A consumer brand sells desktop routers and engraving machines and has them built under contract. Their axes need a hybrid stepper motor that lands on the right step without a position sensor. The machine already has a 24 V two-phase driver and a metal frame with a NEMA 23 motor seat. Mounting bolts are M4 cap screws, fitted from the motor's side. Some batches ship with a pulley pressed onto the shaft before labelling, and that force must not pass through the bearings.

The contract maker is an electric-motor works. It cannot wind by hand at this volume or set anything by trial at assembly. There is no tooling money for front and rear versions of a part that does the same job at both ends.

| Need | Target or limit |
|---|---|
| Volume | 100,000 a year |
| Price to the brand | US$15 each |
| Full step | 1.8 degrees |
| Holding torque | 1.1 N m, both phases at 4 A |
| Speed | 1,200 rpm on 24 V, lightly loaded |
| Load at shaft tip | 70 N across, 15 N along |
| Face | 56 mm square; 4.5 to 5.0 mm holes on a 47.14 mm square; pilot 38.1 ±0.025 mm, 1.5 mm high |
| Shaft | 6.35 mm, +0/-0.013, ending 20.6 mm from the face |
| Length behind face | 60 mm at most, without leads |
| Lead exit | Rigid parts 8 mm at most above one side |
| Mass | 800 g at most |
| Harness | Four-way plug, 3.96 mm pitch |
| Pull on one lead | 15 N, none of it on an electrical joint |
| Duty | 4 A without pause at 40 C, on a frame of 2 K/W or better; winding below 130 C |
| Protection | IP40 |

# The design

**Torque inside a 56 mm square**

Two phases give four full steps for each rotor tooth, so 200 steps a turn needs 50 teeth. Eight stator poles, four to a phase, keep the magnetic pull balanced.

The first choice is the housing. A 2 mm aluminium tube round the stator would leave a 52 mm stack. The yoke behind a pole would shrink from 3.4 to 1.4 mm. A pole is 4.5 mm wide and its flux splits two ways, so the yoke needs about 2.25 mm. The tube also costs a piece, against a US$15 price. I leave it out: the painted stack is the housing, held between two end bells by four M3 x 50 screws. Its corners are scalloped to leave about 7.6 mm round each mounting bolt, enough for a 7 mm M4 head.

The stack is 33 mm of 0.5 mm M400-50A sheets, 65 in all. At 1,200 rpm the teeth pass 1,000 times a second, so solid iron would waste power in eddy currents. At this volume a die pays. It half-shears pegs that lock each sheet to the next, and pierces the last sheet so the stack ends flat.

The rotor has two toothed cores with a magnet between them. A ferrite ring would be cheaper, but at about 0.4 T over 642 mm2 it gives at most 0.26 mWb. I estimate that the torque needs about 0.60 mWb. A neodymium ring, 31 x 12 x 2 mm, can give that.

The cores must stand half a tooth apart, 3.6 degrees. Two sheet designs would need two sets of tooling, and clocking by eye is setting by trial. So each sheet has a tongue in its bore, a quarter tooth beside a gap. Both cores run in one straight keyway, and turning the rear one over gives the half tooth. Tongue and keyway have 0.02 mm of play, 0.25 degrees. At their limits it is 0.040 mm at a radius of 4.6 mm, or 0.50 degrees, which costs 2.4% of torque. For this each flank of the keyway is held to 0.005 mm, which costs more to cut. At 0.011 mm the play could reach 0.052 mm, or 0.65 degrees, and cost about 4%.

Each pole carries 23 turns of 0.7 mm enamelled copper, 92 ampere-turns at 4 A. A needle winds them through a 2.1 mm slot opening, so nobody winds by hand. A phase takes about 8.7 m of wire, or 0.41 ohm with its leads. Copper loss is 2 x 4² x 0.41 = 13 W cold.

**Keeping 0.07 mm open**

Torque falls quickly as the air gap grows, so I want 0.07 mm: a 31.86 mm rotor in a 32 mm bore. That decides most of the machining. The bore is honed after stacking. The rotor is pressed and glued together, then ground between the shaft's own centres. Each bell has a hub whose 31.98 mm spigot enters the bore by 1.3 mm. Spigot, stack face and bearing seat are turned in one chucking.

With every size at its limit, the gap loses 0.006 mm to bore and rotor, 0.011 to the bearing's slide, 0.017 to the spigot and 0.010 to position. That leaves 0.026 mm, before run-out and bearing play.

Two 608 bearings sit 39 mm apart between centres. The 70 N acts 27.6 mm ahead of the front one, which carries 70 x 66.6 / 39 = 120 N. The rear one carries 50 N. Against a dynamic rating of about 3.3 kN, that is not what ends the motor's life. At the step behind the 6.35 mm output end the shaft sees 70 x 22.6 = 1,580 N mm, or 63 MPa. Between the bearings it bows by about 0.002 mm, which the gap can spare.

The shaft is stainless 303. A magnetic steel would carry flux from core to core past the air gap. A collar in its middle stops both cores, so no press force reaches the brittle magnet, which is bonded in a 2.1 mm space.

A wave washer behind the rear bearing pushes the rotor forward with 30 N, twice the allowed axial load, so 15 N does not shift it. The shaft's end stands 0.25 mm off a steel shim. The stack's length varies by 0.25 mm either way, which could use up that whole float. The shim is therefore picked from 0.2 to 0.8 mm by measuring the stack. A 5 mm hole in shim and rear bell lets an anvil back the shaft while a pulley is pressed on.

The bells are die-cast in aluminium A380. Zinc casts well too, but would turn about 95 g of bells into 230 g and take the motor, about 690 g by my sum of the pieces, past 800 g. The castings are drafted and carry about 0.4 mm of stock on turned faces. The screws reach about 7 mm into the rear bell. At roughly 1 kN each, their clamp holds about 17 N m by friction, against 1.1 N m.

**Four wires out of a full bell**

A socket facing outwards is the obvious exit, but the plug alone is 13.5 mm long and the limit is 8 mm. I use four AWG 22 leads with the plug at their far end, from a low outlet standing 7.2 mm above the body.

The slots are lined from both ends by insulators moulded in PA6-GF30. The rear one also carries the wire pins, a small FR4 joint board and the lower half of the outlet. Phase A crosses from pole to pole round the pins. Phase B lies on their steps, 1.7 mm higher, so the phases do not rub where they pass. Winding ends and leads meet on the board.

For the pull on a lead, a moulded PA6 cap presses a rib between two anvils. This kinks each lead and squeezes it from 1.6 to 1.3 mm. Three studs are hot-staked over the cap.

**Building it**

The stator is stacked, painted, honed, lined and wound. The board comes with its leads soldered in; it is staked and the winding ends are soldered on. Then the cap slides down the leads and is staked. The rotor is ground, washed and oiled before it gets its bearings. With the rear bell lying down, shim, washer, stator, rotor and front bell go on from above, then the four screws. The magnet is charged only in the closed motor, so the rotor attracts no chips. The screws come out for bearing service, but the outlet is staked for life.

**Against the brief**

- Volume: the dies, moulds and needle winding suit 100,000 a year; line rate to be tested.
- Price: not costed; that must be done before release. The stack as housing and the single rotor sheet design serve it.
- Tooling: met. One sheet serves both cores; bells and insulators do different jobs front and rear.
- Step: met, 1.8 degrees.
- Holding torque: to be tested. I estimate about 1.2 N m, but 1.14 at the widest gap with the weakest magnet. Clocking takes a further 2.4% at its limits: 1.14 x 0.976 = 1.11 N m. The looser keyway's 4% would leave 1.09, just short. At 76 C the magnet gives about 6% less flux, which would leave about 1.04 N m at those limits, short of 1.1: if a hot test confirms it, the stack must be lengthened.
- Speed: to be tested. I estimate 25 V peak of back-voltage at 1,000 rpm, already the supply voltage, and 30 V at 1,200, so little torque is left there. It must be worked out against the machine's drag. If it falls short, fewer turns would cost holding torque, so the buyer must be asked for a higher voltage.
- Shaft loads: met. Even tripled by the sharp step, 63 MPa makes 190, under the 240 MPa or so that 303 bears in fatigue; preload is 30 N against 15 N.
- Face and shaft: met, with 4.8 mm holes on 47.14 mm, pilot 38.1 ±0.025 by 1.5 mm, shaft 6.35 +0/-0.013 ending at 20.6 mm.
- Length: met, 53.8 mm of 60. Lead exit: met, 7.2 mm; the flexible leads themselves arch to about 10.4 mm before they bend away.
- Mass: met, about 690 g by my sum of the pieces.
- Harness: met, four ways at 3.96 mm.
- Lead pull: to be tested. I estimate 20 N to draw the copper through the kink.
- Heat: to be tested. The hot loss is about 18 W, through 2 K/W to the stack and the frame's 2 K/W to the air: 40 + 18 x 4 = 112 C.
- IP40: to be tested. The bearing's shield closes the shaft hole, so the parts list must say 608-ZZ, not the open 608; the label covers the rear one.
- Pulley pressing: met, provided it is done before the label goes on.

Two weak spots remain. The coils are dry, so on an insulating bracket the driver must come down to 2.8 A. And when the motor is warm and fully loaded, I estimate that the worst-case air gap falls to 0.012 mm, so sizes and cleanliness need steady control. This stays open: the bearing rings' own run-out must be in that sum, and a closer bearing class ordered if it closes the gap.

design.py (build123d, millimetres) builds the pieces and their assembly, and ends with product, the parts list, where each made piece names the folder of its shop programs. Its other words: bodies: what moves as one, the first standing still; joins: how the copies of a body hold; joints: a tree, each at 0 in the pose drawn; flexible: thin and springy; cables: drawn only; order: each copy with the way it comes from, and how far; show: about six seconds of the product at work; stands: false if it is held, hung or bolted down; mounted: what a wall, door or bench holds; set: formed after fitting; in_place: wound, tied or threaded where it sits; yearly: how many are made in a year; spec: the ratings, loads, sizes and flows of such a product; drives: what moves each axis; tools: tool points with their payload; tolerances: datums, sizes and fits that matter, by piece. Part 1 of 2:

FILE: design.py
"""Two-phase hybrid stepper motor, 56 mm square, 1.8 degrees a step, 4 A bipolar, 1.1 N m.

The pieces are built with z along the shaft. In the motor's frame z = 0 is the mounting face,
+z points to the rear and +y to the lead outlet.
"""
import functools
import math

from build123d import *


# Body
SIDE = 56
FRONT_L, STACK_L, REAR_L = 10, 33, 10.8
STACK_END = FRONT_L + STACK_L
BODY_L = STACK_END + REAR_L
SCALLOP_AT, SCALLOP_R = 19.7, 4  # room for the mounting bolts and their key
LOBE_CHAMFER, LOBE_R = 2.4, 1

# Mounting face: NEMA 23
FLANGE_T, FLANGE_R, FLANGE_CHAMFER, FLANGE_BLEND = 5, 4, 0.4, 0.8
MOUNT_PITCH, MOUNT_D, MOUNT_CHAMFER = 47.14, 4.8, 0.2
PILOT_D, PILOT_H, PILOT_CHAMFER = 38.1, 1.5, 0.5
RELIEF_D, RELIEF_DEPTH = 42, 0.2
RECESSES, RECESS_ID, RECESS_OD, RECESS_DEPTH, RECESS_RIB, RECESS_R = 3, 22, 32, 0.9, 3.2, 1
SHAFT_HOLE_D, NOTCH_D, NOTCH_W, NOTCH_R = 8, 11.4, 4.2, 0.8

# Tie screws: DIN 965 M3 x 50
TIE_X, TIE_Y = 47, 31
TIE_D, TIE_PITCH, TIE_CLEAR_D = 3, 0.5, 3.4
TIE_L = 50
HEAD_D, HEAD_RIM, SINK_D = 5.6, 0.35, 6.6
HEAD_SUNK = (SINK_D - HEAD_D) / 2 - HEAD_RIM
CROSS_D, CROSS_W, CROSS_DEPTH = 3.2, 0.7, 1.8

# Laminations
SHEET_T = 0.5
STATOR_SHEETS = 65  # the press gauges the strip and adds or drops a sheet, which holds the stack to 0.25 either way
SHEET_PITCH = (STACK_L - SHEET_T) / (STATOR_SHEETS - 1)  # the insulating coat lies between the sheets
LOCK_D, LOCK_H = 1.5, 0.25  # half-sheared peg that locks a sheet to the next
POLES, POLE_W = 8, 4.5
POLE_STEP = 360 / POLES
BORE_D, AIR_GAP = 32, 0.07
SLOT_FOOT, SLOT_BACK, SLOT_OPENING, SLOT_R = 17.85, 24.6, 2.1, 0.5  # from the axis to the shoes' backs and to the yoke
POLE_TEETH, POLE_TOOTH_STEP, POLE_GAP_W, POLE_GAP_DEPTH = 6, 7, 1.25, 0.9
STATOR_LOCK_R = 22.5
ROTOR_D = BORE_D - 2 * AIR_GAP
ROTOR_TEETH, ROTOR_GAP_W, ROTOR_GAP_DEPTH = 50, 1.3, 0.9
ROTOR_LOCKS, ROTOR_LOCK_R, ROTOR_BORE_D = 4, 10, 10
KEY_W, KEY_AT, KEY_R = 2.48, 4.25, 0.2  # tongue in the bore, on +y; the die holds its width to 0.01 either way
FIRST_GAP = 90 + 360 / ROTOR_TEETH / 4  # a quarter tooth beside the tongue: a core that is turned over stands half a tooth from the other
CORE_SHEETS, CORE_L = 26, 13.2
CORE_PITCH = (CORE_L - SHEET_T) / (CORE_SHEETS - 1)
MAGNET_D, MAGNET_BORE_D, MAGNET_T, GLUE_LINE = 31, 12, 2, 0.05
COLLAR_D, COLLAR_L = MAGNET_BORE_D - 0.2, MAGNET_T + 2 * GLUE_LINE  # centres the magnet and stops both cores, so that no press force reaches the magnet
ROTOR_L = 2 * CORE_L + COLLAR_L
ROTOR_AT = FRONT_L + 2  # 0.7 clear of the front hub and 1.2 of the rear one
COLLAR_AT = ROTOR_AT + CORE_L

# Bearings: 608, with the wave washer that is sold for it
BEARING_ID, BEARING_OD, BEARING_W, INNER_RING_D, BEARING_CHAMFER = 8, 22, 7, 12.5, 0.3
BALL_D, BALL_CIRCLE_D = 4, 15
WAVE_OD, WAVE_ID, WAVE_T, WAVE_H = 21.6, 17.8, 0.3, 1.2  # as fitted, where it pushes with 30 N; 2.06 high when free
END_FLOAT = 0.25  # a push of over 39 N sets the shaft's end on the shim, with the washer still 0.95 high
SHIM_D, SHIM_HOLE_D, SHIM_T = WAVE_OD, 5, 0.5  # picked from 0.2 to 0.8, in steps of 0.1, by the stack's measured length
FRONT_TAPER_L, REAR_TAPER_L = 1.5, 2  # from a bearing to its core
FRONT_SHOULDER = ROTOR_AT - FRONT_TAPER_L
FRONT_BEARING_AT = FRONT_SHOULDER - BEARING_W
REAR_BEARING_AT = ROTOR_AT + ROTOR_L + REAR_TAPER_L
SHIM_AT = REAR_BEARING_AT + BEARING_W + WAVE_H
SHIM_SEAT = SHIM_AT + SHIM_T - STACK_END  # depth in the rear bell

# Shaft: NEMA 23, 6.35 0/-0.013
SHAFT_D, SHAFT_OUT, SHAFT_CHAMFER = 6.35, 20.6, 0.4
JOURNAL_D = BEARING_ID + 0.004  # k5
CORE_SEAT_D = ROTOR_BORE_D + 0.06  # the knurl's crests are ground to this, with the journals
SHOULDER_D = ROTOR_BORE_D - 0.3  # where the taper that leads a core onto its seat begins
KEYWAY_W, KEYWAY_AT, KEYWAY_FLARE, KEYWAY_FLARE_L = KEY_W + 0.02, KEY_AT - 0.1, 0.3, 1  # one straight cut clocks both cores
STEP_AT = 2
SHAFT_END = SHIM_AT - END_FLOAT
UNDERCUT_W, UNDERCUT_DEPTH = 1, 0.2  # run-out for the grinding wheel
CENTRE_D, CENTRE_MOUTH_D, CENTRE_DEPTH = 1.6, 3.2, 3

# Inside of the bells
OUTER_DRAFT, INNER_DRAFT, FINE_DRAFT = 1, 2, 10  # the last is for low walls
STOCK = 0.4  # on the faces that are turned
POCKET_AT, POCKET_R, ROOT_R = 25, 1.5, 1  # octagonal room for the coil ends
STUB_ROOM_W, STUB_ROOM_DEPTH, STUB_ROOM_H = 8, 0.7, 1.8  # niche in its wall for the stub of an insulator's gate
FRONT_FLOOR, REAR_FLOOR = 3.5, 1.5
SPIGOT_D, SPIGOT_L, SPIGOT_RUN_OUT = BORE_D - 0.02, 1.3, 0.3  # centres the bell in the honed bore
SEAT_D, LEAD_IN = BEARING_OD + 0.01, 0.3  # H6: the outer ring slides
CLEAR_D, FRONT_WALL = 17.6, 2.5  # keeps the shoulder off the bearing's shield
REAR_HOLE_D = SHIM_HOLE_D  # an anvil backs the shaft through it while a pulley is pressed on
LABEL_D, LABEL_T, LABEL_RECESS_D, LABEL_RECESS_DEPTH = 30, 0.1, 31, 0.5
MOUNT_CORE_D = 4  # cast hole that leads the drill

# Insulators
LINER_T, LINER_PLAY, LINER_DRAFT = 0.95, 0.03, 0.5
LINER_L = STACK_L / 2 - 0.3  # the tips stay apart in the shortest stack
LINER_OPENING = 2.6
SADDLE_H, SADDLE_R = 1, 1.3  # the coil's bed on the end of a pole
RING_IN, RING_OUT, RING_H = 23.75, 24.75, 4.6
LIP_D, LIP_BACK, LIP_FOOT, LIP_TOP_W = 34.8, 19, 18.6, 7
PIN_R, PIN_D = 24, 1.6  # phase A's crossover wires hook round the pins
TIP_D, TIP_TOP = 1.1, 8.4  # phase B's hook round their thinner tips and lie on the step
TIP_R = PIN_R - (PIN_D - TIP_D) / 2
WEB_T, WEB_L = 1, 2  # braces a pin against the wire's pull
STUD_PLAY, STUD_PROUD = 0.15, 1.5  # studs for hot staking: room in the hole, and length beyond it in diameters

# Coils: 23 turns of enamelled wire; each layer lists the places of its passes through the slots
WIRE_D, ENAMEL_T, WIRE_PITCH = 0.7, 0.015, 0.74  # IEC 60317-20 grade 1, solderable, 155 C
LAYERS = [(0, 0, 1, 1, 2, 2, 3, 3, 4, 4, 5, 5), (5, 4, 4, 3, 3, 2, 2, 1, 1), (1, 2, 2, 3, 3, 4, 4, 5, 5), (5, 4, 4, 3, 3, 2, 2, 1, 1), (1, 2, 2, 3, 3, 4, 4)]
FIRST_TURN_AT = LIP_BACK + 0.4
BED_HALF_W = POLE_W / 2 + LINER_PLAY + LINER_T + 0.16  # over the drafted liner
TAIL_H, TAIL_R, WIRE_BEND_R = 2.8, 1.2, 3 * WIRE_D
LOW_WIRES = SADDLE_H + (len(LAYERS) + 0.55) * WIRE_PITCH  # phase A crosses from pole to pole here
HIGH_WIRES = LOW_WIRES + 1.7  # and phase B here
PIN_H = HIGH_WIRES - WIRE_PITCH / 2
PHASE_A, PHASE_B = (90, 180, 270, 0), (135, 225, 315, 45)  # poles in the order of winding: right, left, right, left

# Joint board
BOARD_W, BOARD_IN, BOARD_OUT, BOARD_T, BOARD_H = 22.4, 20, 26.1, 1, 5.6
BOARD_NECK_W, BOARD_SHOULDER = 18.4, 23.7  # the neck lies in the lead holder
BOARD_STUD_AT, BOARD_STUD_D = 24.6, 1.15
BOARD_POSTS = (90 - POLE_STEP / 2, 90 + POLE_STEP / 2)  # these two pins end under the board
COIL_PADS = [(x, 21.8) for x in (9, 0.8, 6.2, -7.8)]  # A finish, A start, B finish, B start, on the open face
SOLDER_HOLE_D, SOLDER_H = 1, 0.5

# Leads and their outlet
LEAD_D, LEAD_CORE_D, LEAD_PITCH = 1.6, 0.76, 5.2  # AWG 22, UL 3266, cross-linked, 125 C
LEAD_X = [(1.5 - k) * LEAD_PITCH for k in range(4)]  # orange, blue, red, yellow
LEAD_HOLES = [(x, 24.75) for x in LEAD_X]  # plated through, clear of the winding
ANVIL_AT, ANVIL_SPAN, ANVIL_R, LEAD_GRIP = 26.75, 3.7, 0.5, 1.3  # a rib on the cap kinks each lead between two anvils and squeezes it by a fifth
RIB_AT, RIB_W = ANVIL_AT + ANVIL_SPAN / 2, 2.6
KINK_R = ANVIL_R + LEAD_GRIP / 2
KINK_ANGLE = math.degrees(math.asin(ANVIL_SPAN / 4 / KINK_R))
RIB_H = 2 * KINK_R * (1 - math.cos(math.radians(KINK_ANGLE)))
FIN_W, CAP_STUD_AT, CAP_STUD_D = 1.9, 29.7, 1.45  # a fin between each two leads carries a stud that is staked over the cap
FIN_X = [(1 - k) * LEAD_PITCH for k in range(3)]
OUTLET_W, OUTLET_H, OUTLET_FROM, OUTLET_TO, OUTLET_PLAY = 23.4, 7.2, 1.5, 10.2, 0.15
OUTLET_END_PLAY = 0.2  # the bell seats on the stack, never on the outlet
VEE_AT, VEE_DEPTH = 26.1, 1.2  # V-ribs hold the outlet in the bell's notch
BOARD_TOP = BOARD_H + BOARD_T
HOLDER_L = BOARD_TOP + LEAD_D
POST_W, POST_H, ROOF_H, NICK_H = 2.4, 3.3, 5, 1  # a nick shows between each post and the cap's roof
JAW_FROM, JAW_TO, JAW_H, JAW_TEETH, JAW_PITCH, JAW_TOOTH_H, SEAM = 3.2, 4.6, 3, 5, 2.5, 1, 0.15
MOUTH_W, MOUTH_CHAMFER = 19.4, 0.5
FOOT_DRAFT = 20  # leads the cap into the bell's notch
LOOPS = [(2.3, 0, 3), (2.4, 20, 3), (2, 43, 2.5), (1, 43, 2)]  # each lead's height over the cap, swing and bend radius

# Plug: JST VHR-4N housing with SVH-21T contacts
PLUG_PITCH, PLUG_W, PLUG_L, PLUG_H = 3.96, 15.8, 13.5, 6.2
CONTACT_W, CONTACT_H, CONTACT_L, POST_SQUARE = 2.9, 4, 11, 1.2
PLUG_AT = (18, -SIDE / 2, 82)


def tan(degrees):
    return math.tan(math.radians(degrees))


def polar(radius, degrees):
    return radius * math.cos(math.radians(degrees)), radius * math.sin(math.radians(degrees))


def both_sides(points):
    """An outline that is symmetric about the y axis, from its right half."""
    return [*points, *((-x, y) for x, y in reversed(points))]


def octagon(flat_at):
    return [polar(flat_at / math.cos(math.pi / POLES), (k + 0.5) * POLE_STEP) for k in range(POLES)]


def body_outline():
    """The scalloped square that the stack and both bells share."""
    with BuildSketch() as outline:
        Rectangle(SIDE, SIDE)
        with GridLocations(SIDE, SIDE, 2, 2):
            RectangleRounded(SIDE - 2 * SCALLOP_AT, SIDE - 2 * SCALLOP_AT, SCALLOP_R, mode=Mode.SUBTRACT)
        chamfer([v for v in outline.vertices() if max(abs(v.X), abs(v.Y)) > SIDE / 2 - 0.01], LOBE_CHAMFER)
        fillet([v for v in outline.vertices() if max(abs(v.X), abs(v.Y)) > SIDE / 2 - LOBE_CHAMFER - 0.01], LOBE_R)
    return outline.sketch


def drafted_body(start, length):
    """The scalloped body of a bell, narrowing toward the rear."""
    with BuildPart() as body:
        with BuildSketch(Plane.XY.offset(start)):
            add(body_outline())
        extrude(amount=length)
        draft(body.faces().sort_by(Axis.Z)[1:-1], Plane.XY.offset(start), OUTER_DRAFT)
    return body.part


def slot_corners(inset=0.0):
    """The five corners of a winding slot that lies along +x, between two poles."""
    cos, sin = polar(1, POLE_STEP / 2)
    foot, side, back = SLOT_FOOT + inset, POLE_W / 2 + inset, SLOT_BACK - inset
    half = [(foot, (foot * sin - side) / cos), (back * cos + side * sin, back * sin - side * cos)]
    return [*((x, -y) for x, y in half), (back / cos, 0), *reversed(half)]


def pole_gap_angles():
    return [k * POLE_STEP + (n - (POLE_TEETH - 2) / 2) * POLE_TOOTH_STEP for k in range(POLES) for n in range(POLE_TEETH - 1)]


def notch_side(half_width):
    """One side of the notch for the lead outlet, with its V, from the inside outward."""
    return [(half_width, VEE_AT - VEE_DEPTH), (half_width + VEE_DEPTH, VEE_AT), (half_width, VEE_AT + VEE_DEPTH)]


def turned(points):
    """A half section (radius, z) to revolve about z."""
    with BuildSketch(Plane.XZ) as section:
        Polygon(*points, align=None)
    return section.sketch


def hub_section(floor, end):
    """A bell's hub as cast, from the pocket's floor to its free end, with a fillet at the root."""
    way = math.copysign(1, end - floor)
    top = SPIGOT_D / 2 + STOCK
    root = top + abs(end - floor) * tan(OUTER_DRAFT + 0.5)
    with BuildSketch(Plane.XZ) as section:
        Polygon((0, floor - way), (root + 2 * ROOT_R, floor - way), (root + 2 * ROOT_R, floor), (root, floor), (top, end), (0, end), align=None)
        fillet(section.vertices().sort_by_distance((root, floor, 0))[0], ROOT_R)
    return section.sketch


def seat_core_section(mouth, shoulder, floor):
    """The front bearing pocket as cast: it leaves stock on the seat and on the shoulder."""
    way = math.copysign(1, mouth - shoulder)
    wide = SEAT_D / 2 - STOCK + 0.1
    narrow = wide - abs(mouth - shoulder) * tan(INNER_DRAFT)
    step = shoulder + way * STOCK
    corner = (CLEAR_D / 2 - abs(step - floor) * tan(FINE_DRAFT), floor)
    with BuildSketch(Plane.XZ) as section:
        Polygon((0, mouth), (wide, mouth), (narrow, step), (CLEAR_D / 2, step), corner, (0, floor), align=None)
        fillet(section.vertices().sort_by_distance(corner)[0], 0.6)
    return section.sketch


def rear_seat_core_section():
    """The rear bearing pocket as cast: its whole floor is turned, to back the shim."""
    mouth, floor, wide = -SPIGOT_L - STOCK, SHIM_SEAT - STOCK, SEAT_D / 2 - STOCK + 0.1
    corner = (wide - (floor - mouth) * tan(INNER_DRAFT), floor)
    with BuildSketch(Plane.XZ) as section:
        Polygon((0, mouth), (wide, mouth), corner, (0, floor), align=None)
        fillet(section.vertices().sort_by_distance(corner)[0], ROOT_R)
    return section.sketch


def hub_cuts(face, way, shoulder):
    """What the lathe takes off a hub: spigot, end face and bearing seat, each with its lead-in."""
    end, run_out, spigot, seat = face + way * SPIGOT_L, face - way * SPIGOT_RUN_OUT, SPIGOT_D / 2, SEAT_D / 2
    return turned([(0, shoulder), (seat, shoulder), (seat, end - way * LEAD_IN), (seat + LEAD_IN, end), (spigot - LEAD_IN, end), (spigot, end - way * LEAD_IN),
                   (spigot, run_out), (spigot + 1, run_out), (spigot + 1, end + way), (0, end + way)])


def stub_room():
    """The niche that keeps a bell off the insulator's gate, on +x; z = 0 is the stack face and +z points into the bell."""
    with BuildPart() as room:
        with BuildSketch(Plane.XY.offset(-STOCK)):
            with Locations((POCKET_AT + STUB_ROOM_DEPTH, 0)):
                RectangleRounded(STUB_ROOM_W / 2, STUB_ROOM_W, ROOT_R, align=(Align.MAX, Align.CENTER))
        extrude(amount=STUB_ROOM_H + STOCK, taper=FINE_DRAFT)
        fillet(room.faces().sort_by(Axis.Z)[-1].edges(), ROOT_R / 2)
    return room.part


def shaft_hole_outline():
    """The hole round the shaft, with three notches through which a tool reaches the bearing's inner ring."""
    with BuildSketch() as outline:
        with PolarLocations(NOTCH_D / 4, RECESSES, start_angle=90):
            Rectangle(NOTCH_D / 2, NOTCH_W)
        Circle(NOTCH_D / 2, mode=Mode.INTERSECT)
        Circle(SHAFT_HOLE_D / 2)
        fillet([v for v in outline.vertices() if abs(math.hypot(v.X, v.Y) - NOTCH_D / 2) < 0.01 and min(abs(v.X * y - v.Y * x) for x, y in (polar(1, 90 + k * 360 / RECESSES) for k in range(RECESSES))) > 1], NOTCH_R)
    return outline.sketch


@functools.cache
def front_bell_casting():
    """Parted at the mounting face, where its origin lies."""
    pilot_r = PILOT_D / 2 + STOCK
    with BuildPart() as casting:
        with BuildSketch(Plane.XY.offset(-STOCK)):
            RectangleRounded(SIDE, SIDE, FLANGE_R)
        extrude(amount=FLANGE_T + STOCK, taper=OUTER_DRAFT)
        fillet(casting.faces().sort_by(Axis.Z)[-1].edges(), FLANGE_BLEND)
        add(drafted_body(-STOCK, FRONT_L + 2 * STOCK))

        # pilot in its relief ring
        revolve(turned([(0, -STOCK), (RELIEF_D / 2 + (STOCK + RELIEF_DEPTH) * tan(30), -STOCK), (RELIEF_D / 2, RELIEF_DEPTH), (0, RELIEF_DEPTH)]), Axis.Z, mode=Mode.SUBTRACT)
        revolve(turned([(0, -PILOT_H), (pilot_r - 0.15, -PILOT_H), (pilot_r, RELIEF_DEPTH), (0, RELIEF_DEPTH)]), Axis.Z)
        with BuildSketch(Plane.XY.offset(-PILOT_H)) as recesses:
            Circle(RECESS_OD / 2)
            Circle(RECESS_ID / 2, mode=Mode.SUBTRACT)
            with PolarLocations(RECESS_OD / 2, RECESSES, start_angle=-90):
                Rectangle(RECESS_OD, RECESS_RIB, mode=Mode.SUBTRACT)
            fillet(recesses.vertices(), RECESS_R)
        extrude(amount=RECESS_DEPTH, taper=FINE_DRAFT, mode=Mode.SUBTRACT)

        # room for the coil ends, hub and bearing pocket
        with BuildSketch(Plane.XY.offset(FRONT_L + STOCK)) as pocket:
            Polygon(*octagon(POCKET_AT), align=None)
            fillet(pocket.vertices(), POCKET_R)
        extrude(amount=FRONT_FLOOR - FRONT_L - STOCK, taper=INNER_DRAFT, mode=Mode.SUBTRACT)
        fillet(casting.faces().filter_by(Plane.XY).sort_by_distance((0, 0, FRONT_FLOOR))[0].edges(), ROOT_R)
        with Locations(Plane.YX.offset(-FRONT_L)), PolarLocations(0, POLES):  # the front insulator fits the stack eight ways
            add(stub_room(), mode=Mode.SUBTRACT)
        revolve(hub_section(FRONT_FLOOR, FRONT_L + SPIGOT_L + STOCK), Axis.Z)
        revolve(seat_core_section(FRONT_L + SPIGOT_L + STOCK, FRONT_BEARING_AT, FRONT_WALL - PILOT_H), Axis.Z, mode=Mode.SUBTRACT)

        with BuildSketch(Plane.XY.offset(-PILOT_H)):
            add(shaft_hole_outline())
        extrude(amount=FRONT_WALL, taper=2 * INNER_DRAFT, mode=Mode.SUBTRACT)
        with BuildSketch(Plane.XY.offset(-STOCK)):
            with GridLocations(MOUNT_PITCH, MOUNT_PITCH, 2, 2):
                Circle(MOUNT_CORE_D / 2)
        extrude(amount=FLANGE_T + STOCK, taper=2 * INNER_DRAFT, mode=Mode.SUBTRACT)
    return casting.part


def make_front_bell():
    with BuildPart() as bell:
        add(front_bell_casting())
        revolve(turned([(PILOT_D / 2 - PILOT_CHAMFER, -PILOT_H), (PILOT_D / 2, PILOT_CHAMFER - PILOT_H), (PILOT_D / 2, 0), (SIDE, 0), (SIDE, -PILOT_H)]), Axis.Z, mode=Mode.SUBTRACT)
        chamfer(bell.faces().filter_by(Plane.XY).sort_by_distance((SIDE / 2, 0, 0))[0].outer_wire().edges(), FLANGE_CHAMFER)
        revolve(turned([(LIP_D / 2, FRONT_L), (SIDE, FRONT_L), (SIDE, FRONT_L + 1), (LIP_D / 2, FRONT_L + 1)]), Axis.Z, mode=Mode.SUBTRACT)
        revolve(hub_cuts(FRONT_L, 1, FRONT_BEARING_AT), Axis.Z, mode=Mode.SUBTRACT)
        with Locations(Plane.XY.rotated((180, 0, 0))):
            with GridLocations(MOUNT_PITCH, MOUNT_PITCH, 2, 2):
                CounterSinkHole(MOUNT_D / 2, MOUNT_D / 2 + MOUNT_CHAMFER, FLANGE_T + 1, 90)
            with GridLocations(TIE_X, TIE_Y, 2, 2):
                CounterSinkHole(TIE_CLEAR_D / 2, SINK_D / 2, FRONT_L + 1, 90)
    return bell.part


def rear_pocket():
    """Room for the coil ends and the board, with the notch for the lead outlet."""
    with BuildPart() as room:
        with BuildSketch(Plane.XY.offset(-STOCK)) as outline:
            Polygon(*octagon(POCKET_AT), align=None)
            fillet(outline.vertices(), POCKET_R)
        extrude(amount=REAR_L - REAR_FLOOR + STOCK, taper=INNER_DRAFT)
        fillet(room.faces().sort_by(Axis.Z)[-1].edges(), ROOT_R)
        with BuildSketch(Plane.XY.offset(-STOCK)):
            Polygon(*both_sides([(OUTLET_W / 2, BOARD_IN), *notch_side(OUTLET_W / 2), (OUTLET_W / 2, SIDE / 2 + 2)]), align=None)
        extrude(amount=REAR_L - REAR_FLOOR + STOCK, taper=INNER_DRAFT)
        add(stub_room())
    return room.part


@functools.cache
def rear_bell_casting():
    """Parted at the stack face, where its origin lies."""
    with BuildPart() as casting:
        add(drafted_body(-STOCK, REAR_L + STOCK))
        fillet(casting.faces().sort_by(Axis.Z)[-1].edges(), 0.5)
        add(rear_pocket(), mode=Mode.SUBTRACT)
        revolve(hub_section(REAR_L - REAR_FLOOR, -SPIGOT_L - STOCK), Axis.Z)
        revolve(rear_seat_core_section(), Axis.Z, mode=Mode.SUBTRACT)
        recess = REAR_L - LABEL_RECESS_DEPTH
        revolve(turned([(0, SHIM_SEAT - STOCK), (REAR_HOLE_D / 2 + 0.3, SHIM_SEAT - STOCK), (REAR_HOLE_D / 2, recess), (LABEL_RECESS_D / 2, recess),
                        (LABEL_RECESS_D / 2 + LABEL_RECESS_DEPTH, REAR_L), (0, REAR_L)]), Axis.Z, mode=Mode.SUBTRACT)
    return casting.part


def make_rear_bell():
    with BuildPart() as bell:
        add(rear_bell_casting())
        revolve(turned([(LIP_D / 2, 0), (SIDE, 0), (SIDE, -1), (LIP_D / 2, -1)]), Axis.Z, mode=Mode.SUBTRACT)
        revolve(hub_cuts(0, -1, SHIM_SEAT), Axis.Z, mode=Mode.SUBTRACT)
        with Locations(Plane.XY.rotated((180, 0, 0))):
            with GridLocations(TIE_X, TIE_Y, 2, 2):
                CounterSinkHole(TIE_D / 2, TIE_CLEAR_D / 2, REAR_L + 1, 90)  # M3
    return bell.part


def interlocked(face, lock_r, locks, pierced):
    """A sheet with half-sheared pegs on top and their pits below; the last sheet of a stack has holes instead."""
    with BuildPart() as sheet:
        extrude(face, SHEET_T)
        with PolarLocations(lock_r, locks):
            Cylinder(LOCK_D / 2, SHEET_T if pierced else LOCK_H, align=(Align.CENTER, Align.CENTER, Align.MIN), mode=Mode.SUBTRACT)
        if not pierced:
            with Locations((0, 0, SHEET_T)), PolarLocations(lock_r, locks):
                Cylinder(LOCK_D / 2, LOCK_H, align=(Align.CENTER, Align.CENTER, Align.MIN))
    return sheet.part


@functools.cache
def stator_face():
    with BuildSketch() as slot:
        Polygon(*slot_corners(), align=None)
        fillet(slot.vertices(), SLOT_R)
        with Locations((SLOT_FOOT - 1, 0)):
            Rectangle(4, SLOT_OPENING)
    with BuildSketch() as face:
        add(body_outline())
        Circle(BORE_D / 2, mode=Mode.SUBTRACT)
        with PolarLocations(0, POLES, start_angle=POLE_STEP / 2):
            add(slot.sketch, mode=Mode.SUBTRACT)
        with Locations(*(Rot(Z=angle) * Pos(BORE_D / 2, 0) for angle in pole_gap_angles())):
            SlotOverall(2 * POLE_GAP_DEPTH, POLE_GAP_W, mode=Mode.SUBTRACT)
        with GridLocations(TIE_X, TIE_Y, 2, 2):
            Circle(TIE_CLEAR_D / 2, mode=Mode.SUBTRACT)
    return face.sketch


def make_stator_lamination():
    with BuildPart() as sheet:
        add(interlocked(stator_face(), STATOR_LOCK_R, POLES, pierced=False))
    return sheet.part


def make_stator_end_lamination():
    with BuildPart() as sheet:
        add(interlocked(stator_face(), STATOR_LOCK_R, POLES, pierced=True))
    return sheet.part


@functools.cache
def rotor_face():
    with BuildSketch() as face:
        Circle(ROTOR_D / 2)
        with PolarLocations(ROTOR_D / 2, ROTOR_TEETH, start_angle=FIRST_GAP):
            SlotOverall(2 * ROTOR_GAP_DEPTH, ROTOR_GAP_W, mode=Mode.SUBTRACT)
        Circle(ROTOR_BORE_D / 2, mode=Mode.SUBTRACT)
        with Locations((0, KEY_AT)):
            RectangleRounded(KEY_W, KEY_W, KEY_R, align=(Align.CENTER, Align.MIN))
    return face.sketch


def make_rotor_lamination():
    with BuildPart() as sheet:
        add(interlocked(rotor_face(), ROTOR_LOCK_R, ROTOR_LOCKS, pierced=False))
    return sheet.part


def make_rotor_end_lamination():
    with BuildPart() as sheet:
        add(interlocked(rotor_face(), ROTOR_LOCK_R, ROTOR_LOCKS, pierced=True))
    return sheet.part


def keyway_flank():
    """One flank of the keyway as (across, z), flared at both ends to catch the cores' tongues."""
    side, mouth = KEYWAY_W / 2, KEYWAY_W / 2 + KEYWAY_FLARE
    return [(mouth, FRONT_SHOULDER), (side, FRONT_SHOULDER + KEYWAY_FLARE_L), (side, REAR_BEARING_AT - KEYWAY_FLARE_L), (mouth, REAR_BEARING_AT)]


def make_shaft():
    """Origin in the plane of the mounting face. Each core goes on from its own end, over a taper and up to the collar in the middle."""
    out, journal, neck, shoulder = SHAFT_D / 2, JOURNAL_D / 2, BEARING_ID / 2 - UNDERCUT_DEPTH, SHOULDER_D / 2
    seat, waist, collar, collar_end = CORE_SEAT_D / 2, ROTOR_BORE_D / 2 - UNDERCUT_DEPTH, COLLAR_D / 2, COLLAR_AT + COLLAR_L
    with BuildPart() as shaft:
        revolve(turned([
            (0, -SHAFT_OUT), (out - SHAFT_CHAMFER, -SHAFT_OUT), (out, SHAFT_CHAMFER - SHAFT_OUT), (out, STEP_AT), (journal, STEP_AT + journal - out),
            (journal, FRONT_SHOULDER - UNDERCUT_W), (neck, FRONT_SHOULDER - UNDERCUT_W), (neck, FRONT_SHOULDER), (shoulder, FRONT_SHOULDER), (seat, ROTOR_AT),
            (seat, COLLAR_AT - UNDERCUT_W), (waist, COLLAR_AT - UNDERCUT_W), (waist, COLLAR_AT), (collar, COLLAR_AT),
            (collar, collar_end - LEAD_IN), (collar - LEAD_IN, collar_end), (waist, collar_end), (waist, collar_end + UNDERCUT_W), (seat, collar_end + UNDERCUT_W),
            (seat, ROTOR_AT + ROTOR_L), (shoulder, REAR_BEARING_AT), (neck, REAR_BEARING_AT), (neck, REAR_BEARING_AT + UNDERCUT_W),
            (journal, REAR_BEARING_AT + UNDERCUT_W), (journal, SHAFT_END - SHAFT_CHAMFER), (journal - SHAFT_CHAMFER, SHAFT_END), (0, SHAFT_END)]), Axis.Z)
        with BuildSketch(Plane.XZ.offset(-KEYWAY_AT)):
            Polygon(*both_sides(keyway_flank()), align=None)
        extrude(amount=-collar, mode=Mode.SUBTRACT)
        with Locations(Plane.XY.offset(SHAFT_END), Plane((0, 0, -SHAFT_OUT), z_dir=(0, 0, -1))):
            CounterSinkHole(CENTRE_D / 2, CENTRE_MOUTH_D / 2, CENTRE_DEPTH, 60)
    return shaft.part


def make_thrust_shim():
    """Steel seat for the wave washer, and the shaft's rear stop."""
    with BuildPart() as shim:
        with BuildSketch():
            Circle(SHIM_D / 2)
            Circle(SHIM_HOLE_D / 2, mode=Mode.SUBTRACT)
        extrude(amount=SHIM_T)
    return shim.part


def coil_window(z, ribbed):
    """The room for the coils in one slot of an insulator, at height z. It narrows toward the liner's tip."""
    lean = -z * tan(LINER_DRAFT)
    with BuildSketch(Plane.XY.offset(z)) as window:
        Polygon(*slot_corners(LINER_PLAY + LINER_T + lean), align=None)
        with Locations((SLOT_FOOT, 0)):
            Rectangle(4 - 2 * lean, LINER_OPENING - 2 * lean)
        if ribbed:
            with Locations((PIN_R + 2, 0)):
                SlotCenterToCenter(4, PIN_D + 0.2 + 2 * lean, mode=Mode.SUBTRACT)
    return window.sketch


def coil_windows(ribbed):
    with BuildPart() as window:
        loft([coil_window(-LINER_L, ribbed), coil_window(RING_H, ribbed)], ruled=True)
    return [Rot(Z=(k + 0.5) * POLE_STEP) * window.part for k in range(POLES)]


def insulator(ribbed):
    """Eight slot liners under a plate with an outer ring and eight coil lips; origin on the stack's face."""
    with BuildPart() as liner:
        with BuildSketch() as slot:
            Polygon(*slot_corners(LINER_PLAY), align=None)
            fillet(slot.vertices(), SLOT_R)
        extrude(amount=-LINER_L, taper=LINER_DRAFT)
    with BuildPart() as lip:
        with BuildSketch(Plane.XY.offset(SADDLE_H)):
            with Locations((LIP_BACK, 0)):
                Rectangle(LIP_BACK, LIP_BACK, align=(Align.MAX, Align.CENTER))
            for way in (1, -1):
                with Locations(Rot(Z=way * POLE_STEP / 2) * Pos(LIP_FOOT, -way * (LINER_OPENING / 2 + 0.2))):
                    Rectangle(LIP_BACK, LIP_BACK, align=(Align.MAX, Align.MAX if way > 0 else Align.MIN), mode=Mode.INTERSECT)
            Circle(LIP_D / 2 + 0.1, mode=Mode.SUBTRACT)
        extrude(amount=RING_H - SADDLE_H, taper=OUTER_DRAFT)
        with BuildSketch(Plane.YZ):
            Polygon(*both_sides([(LIP_TOP_W / 2 + RING_H, 0), (LIP_TOP_W / 2 - 1, RING_H + 1)]), align=None)
        extrude(amount=LIP_BACK + 1, mode=Mode.INTERSECT)
    with BuildPart() as shoulders:
        with BuildSketch(Plane.YZ.offset(LIP_BACK)):
            Rectangle(2 * BED_HALF_W + 1, 2 * SADDLE_H, align=(Align.CENTER, Align.MIN))
            with Locations((0, SADDLE_H)):
                RectangleRounded(2 * BED_HALF_W, 4 * SADDLE_R, SADDLE_R, align=(Align.CENTER, Align.MAX), mode=Mode.SUBTRACT)
        extrude(amount=RING_IN - LIP_BACK - 0.05)

    with BuildPart() as part:
        with BuildSketch() as outside:
            Polygon(*octagon(RING_OUT), align=None)
            fillet(outside.vertices(), POCKET_R)
        extrude(amount=RING_H, taper=LINER_DRAFT)
        with BuildSketch(Plane.XY.offset(SADDLE_H)) as inside:
            Polygon(*octagon(RING_IN), align=None)
            fillet(inside.vertices(), SLOT_R)
        extrude(amount=RING_H, taper=-LINER_DRAFT, mode=Mode.SUBTRACT)
        Cone(LIP_D / 2 - 0.1, LIP_D / 2 + 0.1, 2 * SADDLE_H, mode=Mode.SUBTRACT, align=(Align.CENTER, Align.CENTER, Align.MIN))
        with PolarLocations(0, POLES, start_angle=POLE_STEP / 2):
            add(liner.part)
        add(coil_windows(ribbed), mode=Mode.SUBTRACT)
        with PolarLocations(0, POLES):
            add(shoulders.part, mode=Mode.SUBTRACT)
            add(lip.part)
    return part.part


def make_front_insulator():
    with BuildPart() as part:
        add(insulator(ribbed=False))
    return part.part


def studs():
    """Where the studs stand, with their diameter and the heights between which they pass the board or the cap."""
    return [*((x, BOARD_STUD_AT, BOARD_STUD_D, BOARD_H, BOARD_TOP) for x in FIN_X[::2]), *((x, CAP_STUD_AT, CAP_STUD_D, HOLDER_L, OUTLET_TO) for x in FIN_X)]


def stud_section(d, foot, face, staked):
    """A stud as moulded, with a pointed tip, or with the same volume spread into a head twice as wide."""
    r, tip = d / 2, face + STUD_PROUD * d
    if not staked:
        return [(0, foot), (r, foot), (r, face), (0.9 * r, tip - r), (0.6 * r, tip), (0, tip)]
    cone = lambda r0, r1: (r0 * r0 + r0 * r1 + r1 * r1) / 3
    head = (cone(r, 0.9 * r) * (tip - r - face) + cone(0.9 * r, 0.6 * r) * r) / cone(d, 0.8 * d)
    return [(0, foot), (r, foot), (r, face), (d, face), (0.8 * d, face + head), (0, face + head)]


def rear_insulator(staked):
    """The insulator with its stepped wire pins, the lead holder and the studs for board and cap. Origin on the stack's rear face."""
    up = (Align.CENTER, Align.CENTER, Align.MIN)
    with BuildPart() as part:
        add(insulator(ribbed=True))
        for angle in (POLE_STEP * (k + 0.5) for k in range(POLES)):
            with Locations((*polar(PIN_R, angle), SADDLE_H)):
                Cone(PIN_D / 2 + 0.05, PIN_D / 2, (BOARD_H if angle in BOARD_POSTS else PIN_H) - SADDLE_H, align=up)
            if angle not in BOARD_POSTS:
                with Locations((*polar(TIP_R + 0.03, angle), PIN_H)):
                    Cone(TIP_D / 2, TIP_D / 2 - 0.03, TIP_TOP - PIN_H, align=up)
        with BuildSketch(Plane.XY.offset(SADDLE_H)):
            with PolarLocations(PIN_R + WEB_L / 2, POLES, start_angle=POLE_STEP / 2):
                Rectangle(WEB_L, WEB_T)
        extrude(amount=RING_H - SADDLE_H, taper=LINER_DRAFT)
        add(lead_holder())
        for x, y, *stud in studs():
            add(Pos(x, y) * revolve(turned(stud_section(*stud, staked)), Axis.Z, mode=Mode.PRIVATE))
    return part.part


def make_rear_insulator():
    with BuildPart() as part:
        add(rear_insulator(staked=True))
    return part.part


def bends(corners, radii):
    """Rounds a line through corners: for each bend its first point, middle and last point, and the ways in and out."""
    corners, rounded = [Vector(c) for c in corners], []
    for before, corner, after, radius in zip(corners, corners[1:], corners[2:], radii):
        way_in, way_out = (corner - before).normalized(), (after - corner).normalized()
        half = math.radians(way_in.get_angle(way_out)) / 2
        middle = corner + (way_out - way_in).normalized() * (radius / math.cos(half) - radius)
        rounded.append((corner - way_in * (radius * math.tan(half)), middle, corner + way_out * (radius * math.tan(half)), way_in, way_out))
    return rounded


def coil_path(hand):
    """Corners and bend radii of the wire round a pole that lies along +x; z = 0 is the stack's middle. hand: 1 right, -1 left."""
    passes = [(place, (layer + 0.5) * WIRE_PITCH) for layer, places in enumerate(LAYERS) for place in places]
    spots = [(FIRST_TURN_AT + place * WIRE_PITCH, hand * (1 if k % 2 else -1) * (BED_HALF_W + build)) for k, (place, build) in enumerate(passes)]
    corners, radii = [(*spots[0], STACK_L / 2 + TAIL_H)], []
    for k in range(len(passes) - 1):
        z = (1 if k % 2 else -1) * (STACK_L / 2 + SADDLE_H + passes[k + 1][1])
        corners += [(*spots[k], z), (*spots[k + 1], z)]
        radii += [SADDLE_R + passes[k][1], SADDLE_R + passes[k + 1][1]]
    return [*corners, (*spots[-1], STACK_L / 2 + TAIL_H)], radii


def coil(hand):
    corners, radii = coil_path(hand)
    with BuildPart() as wire:
        with BuildLine() as path:
            reached = corners[0]
            for first, middle, last, _, _ in bends(corners, radii):
                Line(reached, first)
                ThreePointArc(first, middle, last)
                reached = last
            Line(reached, corners[-1])
        with BuildSketch(Plane(corners[0])):
            Circle(WIRE_D / 2 + ENAMEL_T)
        sweep(path=path.wire())
    return wire.part


def make_right_coil():
    with BuildPart() as wire:
        add(coil(1))
    return wire.part


def make_left_coil():
    with BuildPart() as wire:
        add(coil(-1))
    return wire.part


def board_corners():
    return both_sides([(BOARD_W / 2, BOARD_IN), (BOARD_W / 2, BOARD_SHOULDER), (BOARD_NECK_W / 2, BOARD_SHOULDER + 1), (BOARD_NECK_W / 2, BOARD_OUT)])


def make_joint_board():
    """Origin on the motor's axis."""
    with BuildPart() as board:
        with BuildSketch():
            Polygon(*board_corners(), align=None)
            with Locations(*((x, BOARD_STUD_AT) for x in FIN_X[::2])):
                Circle((BOARD_STUD_D + STUD_PLAY) / 2, mode=Mode.SUBTRACT)
            with Locations(*LEAD_HOLES):
                Circle(SOLDER_HOLE_D / 2, mode=Mode.SUBTRACT)
        extrude(amount=BOARD_T)
    return board.part


def saw_teeth(lift):
    """The toothed seam between holder and cap, from right to left."""
    return [((JAW_TEETH - k) * JAW_PITCH / 2, SIDE / 2 + JAW_H + lift + JAW_TOOTH_H * (k % 2)) for k in range(2 * JAW_TEETH + 1)]


def holder_front_rooms():
    """The set-back and the recess in the holder's front."""
    top = SIDE / 2
    with BuildPart() as rooms:
        with BuildSketch():
            with Locations((0, top - 0.2)):
                Rectangle(OUTLET_W + 4, OUTLET_H, align=(Align.CENTER, Align.MIN))
        extrude(amount=OUTLET_FROM, taper=INNER_DRAFT)
        with BuildSketch():
            with Locations((0, top - 0.3)):
                Rectangle(OUTLET_W - 2 * POST_W + 0.5, OUTLET_H, align=(Align.CENTER, Align.MIN))
        extrude(amount=JAW_FROM, taper=OUTER_DRAFT)
    return rooms.part


def round_rib(y, foot, tip):
    """Section (y, z) of an anvil or a rib: drafted flanks and a round tip."""
    way = math.copysign(1, tip - foot)
    flank, rise = polar(ANVIL_R, INNER_DRAFT)
    neck = tip - way * (ANVIL_R - rise)
    root = flank + abs(neck - foot) * tan(INNER_DRAFT)
    with BuildSketch(Plane.YZ) as section:
        with BuildLine():
            Polyline((y - flank, neck), (y - root, foot), (y + root, foot), (y + flank, neck))
            ThreePointArc((y + flank, neck), (y, tip), (y - flank, neck))
        make_face()
    return section.sketch


def lead_holder():
    """The lower part of the lead outlet, which grows out of the rear insulator's ring."""
    half, top, ring = OUTLET_W / 2 - OUTLET_PLAY, SIDE / 2, (RING_IN + RING_OUT) / 2
    inside, wall = BOARD_NECK_W / 2 + OUTLET_PLAY, ANVIL_AT - ANVIL_R
    with BuildPart() as holder:
        # two cheeks with their V-ribs and posts, a root in the ring, and the toothed front wall
        with BuildSketch():
            Polygon(*both_sides([*notch_side(half), (half, top + POST_H), (half - POST_W, top + POST_H), (half - POST_W, top)]), align=None)
        extrude(amount=HOLDER_L, taper=INNER_DRAFT)
        with BuildSketch():
            Polygon(*both_sides([(ring * tan(POLE_STEP / 2), ring), (half, ring * math.sqrt(2) - half), (half, VEE_AT)]), align=None)
        extrude(amount=RING_H, taper=INNER_DRAFT)
        with BuildSketch(Plane.XY.offset(JAW_FROM)):
            Polygon((POST_W / 2 - half, top - 1), (half - POST_W / 2, top - 1), (half - POST_W / 2, top + JAW_H), *saw_teeth(0), (POST_W / 2 - half, top + JAW_H), align=None)
        extrude(amount=JAW_TO - JAW_FROM, taper=OUTER_DRAFT)
        add(holder_front_rooms(), mode=Mode.SUBTRACT)

        # room for the leads, and a well under their solder joints
        with BuildSketch(Plane.XY.offset(JAW_TO)):
            with Locations((0, RING_IN)):
                Rectangle(2 * inside, top + POST_H - RING_IN, align=(Align.CENTER, Align.MIN))
        extrude(amount=HOLDER_L - JAW_TO, taper=-OUTER_DRAFT, mode=Mode.SUBTRACT)
        with BuildSketch(Plane.XY.offset(JAW_TO)):
            with Locations((0, RING_OUT)):
                Rectangle(2 * inside, wall - RING_OUT - 0.1, align=(Align.CENTER, Align.MIN))
        extrude(amount=SADDLE_H - JAW_TO, taper=OUTER_DRAFT, mode=Mode.SUBTRACT)

        # two anvils across the leads, three fins between them, and two seats for the board
        for y in (ANVIL_AT, ANVIL_AT + ANVIL_SPAN):
            extrude(round_rib(y, JAW_TO - 0.2, HOLDER_L - LEAD_GRIP), amount=half - POST_W / 2, both=True)
        with BuildSketch(Plane.XY.offset(JAW_TO)):
            with Locations(*((x, RIB_AT) for x in FIN_X)):
                Rectangle(FIN_W, ANVIL_SPAN + 2 * ANVIL_R)
        extrude(amount=HOLDER_L - JAW_TO, taper=OUTER_DRAFT)
        with BuildSketch(Plane.XY.offset(SADDLE_H / 2)):
            with Locations(*((x, RING_IN) for x in FIN_X[::2])):
                Rectangle(FIN_W, ANVIL_AT - RING_IN, align=(Align.CENTER, Align.MIN))
        extrude(amount=BOARD_H - SADDLE_H / 2, taper=OUTER_DRAFT)
    return holder.part


def cap_mouth():
    """The slot through which the leads leave the cap, with a flared rim."""
    top, middle, length = SIDE / 2 + OUTLET_H, (JAW_TO + HOLDER_L) / 2, HOLDER_L - JAW_TO
    with BuildPart() as mouth:
        for y, grow in ((SIDE / 2 + JAW_H - 0.5, 0.02), (top - MOUTH_CHAMFER, 0.1), (top, 0.1 + MOUTH_CHAMFER)):
            with BuildSketch(Plane.XZ.offset(-y)):
                with Locations((0, middle)):
                    Rectangle(MOUTH_W + 2 * grow, length + 2 * grow)
        loft(ruled=True)
    return mouth.part


def make_lead_cap():
    """Origin on the motor's axis, in the stack's rear face."""
    half, top, back = OUTLET_W / 2 - OUTLET_PLAY, SIDE / 2, REAR_L - REAR_FLOOR - OUTLET_END_PLAY
    foot = half - HOLDER_L * tan(INNER_DRAFT)
    jaw = half - POST_W - 0.1
    with BuildPart() as cap:
        # rear wall: its foot stands in the notch, behind the holder
        with BuildSketch(Plane.XY.offset(HOLDER_L)):
            Polygon(*both_sides([*notch_side(foot), (foot, top + 1)]), align=None)
        extrude(amount=back - HOLDER_L, taper=FOOT_DRAFT)
        with BuildSketch(Plane.XY.offset(HOLDER_L)):
            with Locations((0, top)):
                Rectangle(2 * half, OUTLET_H, align=(Align.CENTER, Align.MIN))
        extrude(amount=OUTLET_TO - HOLDER_L, taper=LINER_DRAFT)

        # roof, which drops toward each post, cheeks and toothed jaw
        with BuildSketch(Plane.XY.offset(HOLDER_L)):
            Polygon(*both_sides([(half - POST_W, top + ROOF_H), (half - POST_W, top + POST_H + NICK_H), (half, top + POST_H + NICK_H), (half, top + OUTLET_H)]), align=None)
        extrude(amount=OUTLET_FROM - HOLDER_L, taper=LINER_DRAFT)
        with BuildSketch(Plane.XY.offset(HOLDER_L)):
            Polygon((-half, top + OUTLET_H), (-half, top + POST_H), (-jaw, top + POST_H), (-jaw, top + JAW_H + SEAM), *reversed(saw_teeth(SEAM)),
                    (jaw, top + JAW_H + SEAM), (jaw, top + POST_H), (half, top + POST_H), (half, top + OUTLET_H), align=None)
        extrude(amount=JAW_FROM - HOLDER_L, taper=LINER_DRAFT)
        add(cap_mouth(), mode=Mode.SUBTRACT)

        # a rib across each lead, and holes for the studs
        for x in LEAD_X:
            extrude(Pos(x, 0) * round_rib(RIB_AT, HOLDER_L + 0.2, HOLDER_L - RIB_H), amount=RIB_W / 2, both=True)
        with Locations(Plane((0, CAP_STUD_AT, HOLDER_L), x_dir=(1, 0, 0), z_dir=(0, 0, -1))), Locations(*((x, 0) for x in FIN_X)):
            CounterSinkHole((CAP_STUD_D + STUD_PLAY) / 2, (CAP_STUD_D + STUD_PLAY) / 2 + LEAD_IN / 2, OUTLET_TO - HOLDER_L, 60)
    return cap.part


def make_label():
    with BuildPart() as label:
        with BuildSketch():
            Circle(LABEL_D / 2)
        extrude(amount=LABEL_T)
    return label.part


def make_magnet():
    with BuildPart() as magnet:
        Cylinder(MAGNET_D / 2, MAGNET_T, align=(Align.CENTER, Align.CENTER, Align.MIN))
        Hole(MAGNET_BORE_D / 2)
        chamfer(magnet.edges().filter_by(GeomType.CIRCLE), 0.2)
    return magnet.part


def make_inner_ring():
    with BuildPart() as inner:
        Cylinder(INNER_RING_D / 2, BEARING_W, align=(Align.CENTER, Align.CENTER, Align.MIN))
        Hole(BEARING_ID / 2)
        chamfer(inner.edges().filter_by(GeomType.CIRCLE).group_by(SortBy.RADIUS)[0], BEARING_CHAMFER)
        with Locations((0, 0, BEARING_W / 2)):
            Torus(BALL_CIRCLE_D / 2, BALL_D / 2 + 0.02, mode=Mode.SUBTRACT)
    return inner.part


def make_outer_ring():
    with BuildPart() as outer:
        Cylinder(BEARING_OD / 2, BEARING_W, align=(Align.CENTER, Align.CENTER, Align.MIN))
        Hole(INNER_RING_D / 2 + 0.05)
        chamfer(outer.edges().filter_by(GeomType.CIRCLE).group_by(SortBy.RADIUS)[-1], BEARING_CHAMFER)
        with Locations((0, 0, BEARING_W / 2)):
            Torus(BALL_CIRCLE_D / 2, BALL_D / 2)
    return outer.part


def make_wave_washer():
    wave = (WAVE_H - WAVE_T) / 2
    rims = [Edge.make_spline([(*polar(d / 2, angle), wave + polar(wave, 3 * angle)[0]) for angle in range(0, 360, 10)], periodic=True) for d in (WAVE_ID, WAVE_OD)]
    with BuildPart() as washer:
        extrude(Face.make_surface_from_curves(*rims), amount=WAVE_T, dir=(0, 0, 1))
    return washer.part


def make_tie_screw():
    """Origin on top of the head; the shank points to -z."""
    cone_end = -HEAD_RIM - (HEAD_D - TIE_D) / 2
    with BuildPart() as cross:
        with BuildSketch():
            Rectangle(CROSS_D, CROSS_W)
            Rectangle(CROSS_W, CROSS_D)
            Rectangle(2 * CROSS_W, 2 * CROSS_W, rotation=45)
        extrude(amount=-CROSS_DEPTH)
        Cone(CROSS_W / 2, CROSS_D / 2, CROSS_DEPTH, align=(Align.CENTER, Align.CENTER, Align.MAX), mode=Mode.INTERSECT)
    with BuildPart() as screw:
        revolve(turned([(0, 0), (0, -TIE_L), (TIE_D / 2 - LEAD_IN, -TIE_L), (TIE_D / 2, LEAD_IN - TIE_L), (TIE_D / 2, cone_end), (HEAD_D / 2, -HEAD_RIM), (HEAD_D / 2, 0)]), Axis.Z)
        add(cross.part, mode=Mode.SUBTRACT)
    return screw.part


def make_plug():
    """It lies on y = 0; the leads enter at z = 0. The latch on top is its key."""
    with BuildPart() as plug:
        Box(PLUG_W, PLUG_H, PLUG_L, align=(Align.CENTER, Align.MIN, Align.MIN))
        with Locations((0, PLUG_H / 2)), GridLocations(PLUG_PITCH, 0, len(LEAD_X), 1):
            Box(CONTACT_W, CONTACT_H, PLUG_L - 1, align=(Align.CENTER, Align.CENTER, Align.MIN), mode=Mode.SUBTRACT)
            Box(POST_SQUARE + 0.4, POST_SQUARE + 0.4, PLUG_L, align=(Align.CENTER, Align.CENTER, Align.MIN), mode=Mode.SUBTRACT)
        with BuildSketch(Plane.YZ.offset(-PLUG_PITCH)):
            with Locations((PLUG_H, 0)):
                Polygon((0, 5), (2.5, 5), (2.5, 1), (3.5, 1), (3.5, 13), (2.5, 13), (1.6, 11.5), (2.5, 11.5), (2.5, 6.5), (0, 6.5), align=None)
        extrude(amount=2 * PLUG_PITCH)
    return plug.part


def make_contact():
    with BuildPart() as contact:
        Box(CONTACT_W, CONTACT_H, CONTACT_L / 2, align=(Align.CENTER, Align.CENTER, Align.MAX))
        Cylinder(LEAD_D / 2 + 0.25, CONTACT_L, align=(Align.CENTER, Align.CENTER, Align.MAX))
        Box(POST_SQUARE, POST_SQUARE, CONTACT_L / 2 - 0.5, align=(Align.CENTER, Align.CENTER, Align.MAX), mode=Mode.SUBTRACT)
    return contact.part


MOTOR = Location(Plane(origin=(0, 0, SIDE / 2), x_dir=(-1, 0, 0), z_dir=(0, 1, 0)))
FLIP = Rot(0, 180, 0)
PLUG_X = [PLUG_AT[0] + (1.5 - k) * PLUG_PITCH for k in range(4)]


def at(z, turn=0.0):
    return MOTOR * Pos(0, 0, z) * Rot(Z=turn)

if __name__ == "__main__":
    stator_sheet, rotor_sheet, rotor_end = make_stator_lamination(), make_rotor_lamination(), make_rotor_end_lamination()
    right_coil, left_coil, inner_ring, outer_ring = make_right_coil(), make_left_coil(), make_inner_ring(), make_outer_ring()
    tie_screw, contact = make_tie_screw(), make_contact()
    cores = [at(ROTOR_AT), at(ROTOR_AT + ROTOR_L) * FLIP]  # flat ends toward the magnet, tongues in the keyway
    assembly = Compound(children=[
        at(0) * make_front_bell(),  # Front bell-1
        at(STACK_END) * make_rear_bell(),  # Rear bell-1
        *[at(FRONT_L + k * SHEET_PITCH) * stator_sheet for k in range(STATOR_SHEETS - 1)],  # Stator lamination
        at(STACK_END - SHEET_T) * make_stator_end_lamination(),  # Stator end lamination-1
        at(FRONT_L) * FLIP * make_front_insulator(),  # Front insulator-1
        at(STACK_END) * make_rear_insulator(),  # Rear insulator-1
        *[at(FRONT_L + STACK_L / 2, pole) * right_coil for pole in PHASE_A[::2] + PHASE_B[::2]],  # Right coil
        *[at(FRONT_L + STACK_L / 2, pole) * left_coil for pole in PHASE_A[1::2] + PHASE_B[1::2]],  # Left coil
        at(STACK_END + BOARD_H) * make_joint_board(),  # Joint board-1
        at(STACK_END) * make_lead_cap(),  # Lead cap-1
        at(0) * make_shaft(),  # Shaft-1
        *[core * Pos(0, 0, k * CORE_PITCH) * rotor_sheet for core in cores for k in range(CORE_SHEETS - 1)],  # Rotor lamination
        *[core * Pos(0, 0, CORE_L - SHEET_T) * rotor_end for core in cores],  # Rotor end lamination
        at(COLLAR_AT + GLUE_LINE) * make_magnet(),  # Magnet-1
        *[at(z) * inner_ring for z in (FRONT_BEARING_AT, REAR_BEARING_AT)],  # Bearing inner ring
        *[at(z) * outer_ring for z in (FRONT_BEARING_AT, REAR_BEARING_AT)],  # Bearing outer ring
        at(REAR_BEARING_AT + BEARING_W) * make_wave_washer(),  # Wave washer-1
        at(SHIM_AT) * make_thrust_shim(),  # Thrust shim-1
        *[at(HEAD_SUNK) * place * FLIP * tie_screw for place in GridLocations(TIE_X, TIE_Y, 2, 2).local_locations],  # Tie screw
        at(BODY_L - LABEL_RECESS_DEPTH) * make_label(),  # Label-1
        MOTOR * Pos(*PLUG_AT) * make_plug(),  # Plug-1
        *[MOTOR * Pos(x, PLUG_AT[1] + PLUG_H / 2, PLUG_AT[2] + PLUG_L - 1) * contact for x in PLUG_X],  # Plug contact
    ])


def cable(d, finish, corners, radii):
    """A wire on the frame through corners given in the motor's frame."""
    corners = [(MOTOR * Pos(*corner)).position for corner in corners]
    marks = [(corners[0], (corners[1] - corners[0]).normalized())]
    for first, _, last, way_in, way_out in bends(corners, radii):
        marks += [(first, way_in), (last, way_out)]
    marks.append((corners[-1], (corners[-1] - corners[-2]).normalized()))
    return {"d": d, "finish": finish, "through": [["frame", [round(v, 2) for v in point], [round(v, 3) for v in way]] for point, way in marks]}


def on_pole(pole, along, across, height):
    """A point over a pole, at a height above the stack's rear face."""
    return (*tuple(Vector(along, across).rotate(Axis.Z, pole))[:2], STACK_END + height)


def coil_tail(pole, hand, end, level):
    """A coil's start (end 0) or finish (end -1), and the point above it at which the wire turns level."""
    along, across, _ = coil_path(hand)[0][end]
    return [on_pole(pole, along, across, TAIL_H), on_pole(pole, along, across, level)]


def hook_r(level):
    """The wire's bend round a pin, or round its tip."""
    return (PIN_D if level < PIN_H else TIP_D) / 2 + WIRE_PITCH / 2


def round_pins(before, angles, after, level):
    """The corners of a taut wire that runs counter-clockwise round the outside of the pins at these angles."""
    r, pins = hook_r(level), [polar(PIN_R if level < PIN_H else TIP_R, angle) for angle in angles]
    way = lambda a, b, aside: math.degrees(math.atan2(b[1] - a[1], b[0] - a[0]) + math.asin(aside / math.dist(a[:2], b[:2])))
    ways = [way(before, pins[0], -r), *(way(a, b, 0) for a, b in zip(pins, pins[1:])), way(pins[-1], after, r)]
    corners = []
    for (x, y), way_in, way_out in zip(pins, ways, ways[1:]):
        half = (way_out - way_in) % 360 / 2
        dx, dy = polar(r / math.cos(math.radians(half)), way_in + half - 90)
        corners.append((x + dx, y + dy, STACK_END + level))
    return corners


def crossovers(poles, level):
    """From each coil's finish round two pins to the start of the phase's next coil."""
    wires = []
    for k, (pole, next_pole) in enumerate(zip(poles, poles[1:])):
        hand = -1 if k % 2 else 1
        finish, start = coil_tail(pole, hand, -1, level), coil_tail(next_pole, -hand, 0, level)[::-1]
        along_lip = [on_pole(next_pole, FIRST_TURN_AT, -POLE_W, level)] if hand > 0 else []
        hooks = round_pins(finish[-1], (pole + POLE_STEP / 2, next_pole - POLE_STEP / 2), [*along_lip, *start][0], level)
        wires.append(cable(WIRE_D, "copper", [*finish, *hooks, *along_lip, *start], [TAIL_R, *[hook_r(level)] * len(hooks), *[WIRE_BEND_R] * len(along_lip), TAIL_R]))
    return wires


def onto_pad(corners, pad):
    """A wire that rises before the board's inner edge and lies down on its pad. Enamelled wire bears a bend of its own diameter."""
    level = STACK_END + BOARD_TOP + WIRE_PITCH / 2
    return cable(WIRE_D, "copper", [*corners, (*corners[-1][:2], level), (*pad, level)], [*[TAIL_R] * (len(corners) - 2), WIRE_D, WIRE_D])


def winding_ends():
    """The start and the finish of both phases. They are dressed and soldered in the open, once the board is staked."""
    a_finish, a_start, b_finish, b_start = COIL_PADS
    lane = lambda x, k: (x, BOARD_IN - (2 * k + 1) * WIRE_PITCH, STACK_END + LOW_WIRES)  # two lanes run along the board's inner edge
    last_tail, along_ring = coil_tail(PHASE_A[-1], -1, -1, LOW_WIRES), on_pole(POLE_STEP, RING_IN - WIRE_PITCH / 2, 0, LOW_WIRES)
    return [
        onto_pad(coil_tail(PHASE_A[0], 1, 0, LOW_WIRES)[:1], a_start),
        onto_pad([*last_tail, *round_pins(last_tail[-1], [POLE_STEP / 2], along_ring, LOW_WIRES), lane(BOARD_W / 2 + 2.5, 0), lane(a_finish[0], 0)], a_finish),
        onto_pad([*coil_tail(PHASE_B[0], 1, 0, LOW_WIRES), lane(b_start[0], 0)], b_start),
        onto_pad([*coil_tail(PHASE_B[-1], -1, -1, LOW_WIRES), lane(BOARD_W / 2 + 0.5, 1), lane(b_finish[0], 1)], b_finish),
    ]


def leads():
    """From the joint board over an anvil, under the cap's rib and over the other anvil, then down behind the motor to the plug."""
    z, floor, wires = STACK_END + BOARD_TOP + LEAD_D / 2, PLUG_AT[1] + PLUG_H / 2, []
    crest, run = STACK_END + HOLDER_L - LEAD_GRIP / 2, ANVIL_SPAN / 2 - KINK_R * tan(KINK_ANGLE / 2)
    for colour, (x, y), (height, swing, radius), plug_x in zip(("#e8641e", "#1f3a9a", "#e8262a", "#f0c41e"), LEAD_HOLES, LOOPS, PLUG_X):
        apex, (back, aside), stripped = SIDE / 2 + OUTLET_H + height, polar(10, swing), (x, y + SOLDER_HOLE_D, z)
        kink = [(x, RIB_AT - run, crest), (x, RIB_AT, crest - run * tan(KINK_ANGLE)), (x, RIB_AT + run, crest)]
        corners = [stripped, *kink, (x, apex, z), (x + aside, apex, z + back), (x + aside, LEAD_X[0] + x, z + back), (plug_x, floor + 14, z + 12), (plug_x, floor, z + 12), (plug_x, floor, PLUG_AT[2] + PLUG_L - 1 - CONTACT_L)]
        wires.append(cable(LEAD_D, colour + " plastic", corners, [*[KINK_R - 0.1] * len(kink), radius, 3 * LEAD_D, 10, 10, 8]))
        wires.append(cable(LEAD_CORE_D, "tin", [(x, y, STACK_END + BOARD_H - SOLDER_H), (x, y, z), stripped], [LEAD_CORE_D]))
    return wires


def copies(piece, count, first=1):
    return [f"{piece}-{k}" for k in range(first, first + count)]


def stacked(sheets, way):
    return [{"put": [sheet], "from": way, "travel": 40} for sheet in sheets]


def fit(d, z, size, **more):
    """The band of a diameter about the piece's axis, at height z."""
    return {"at": [0, 0, z], "d": d, "size": size, **more}
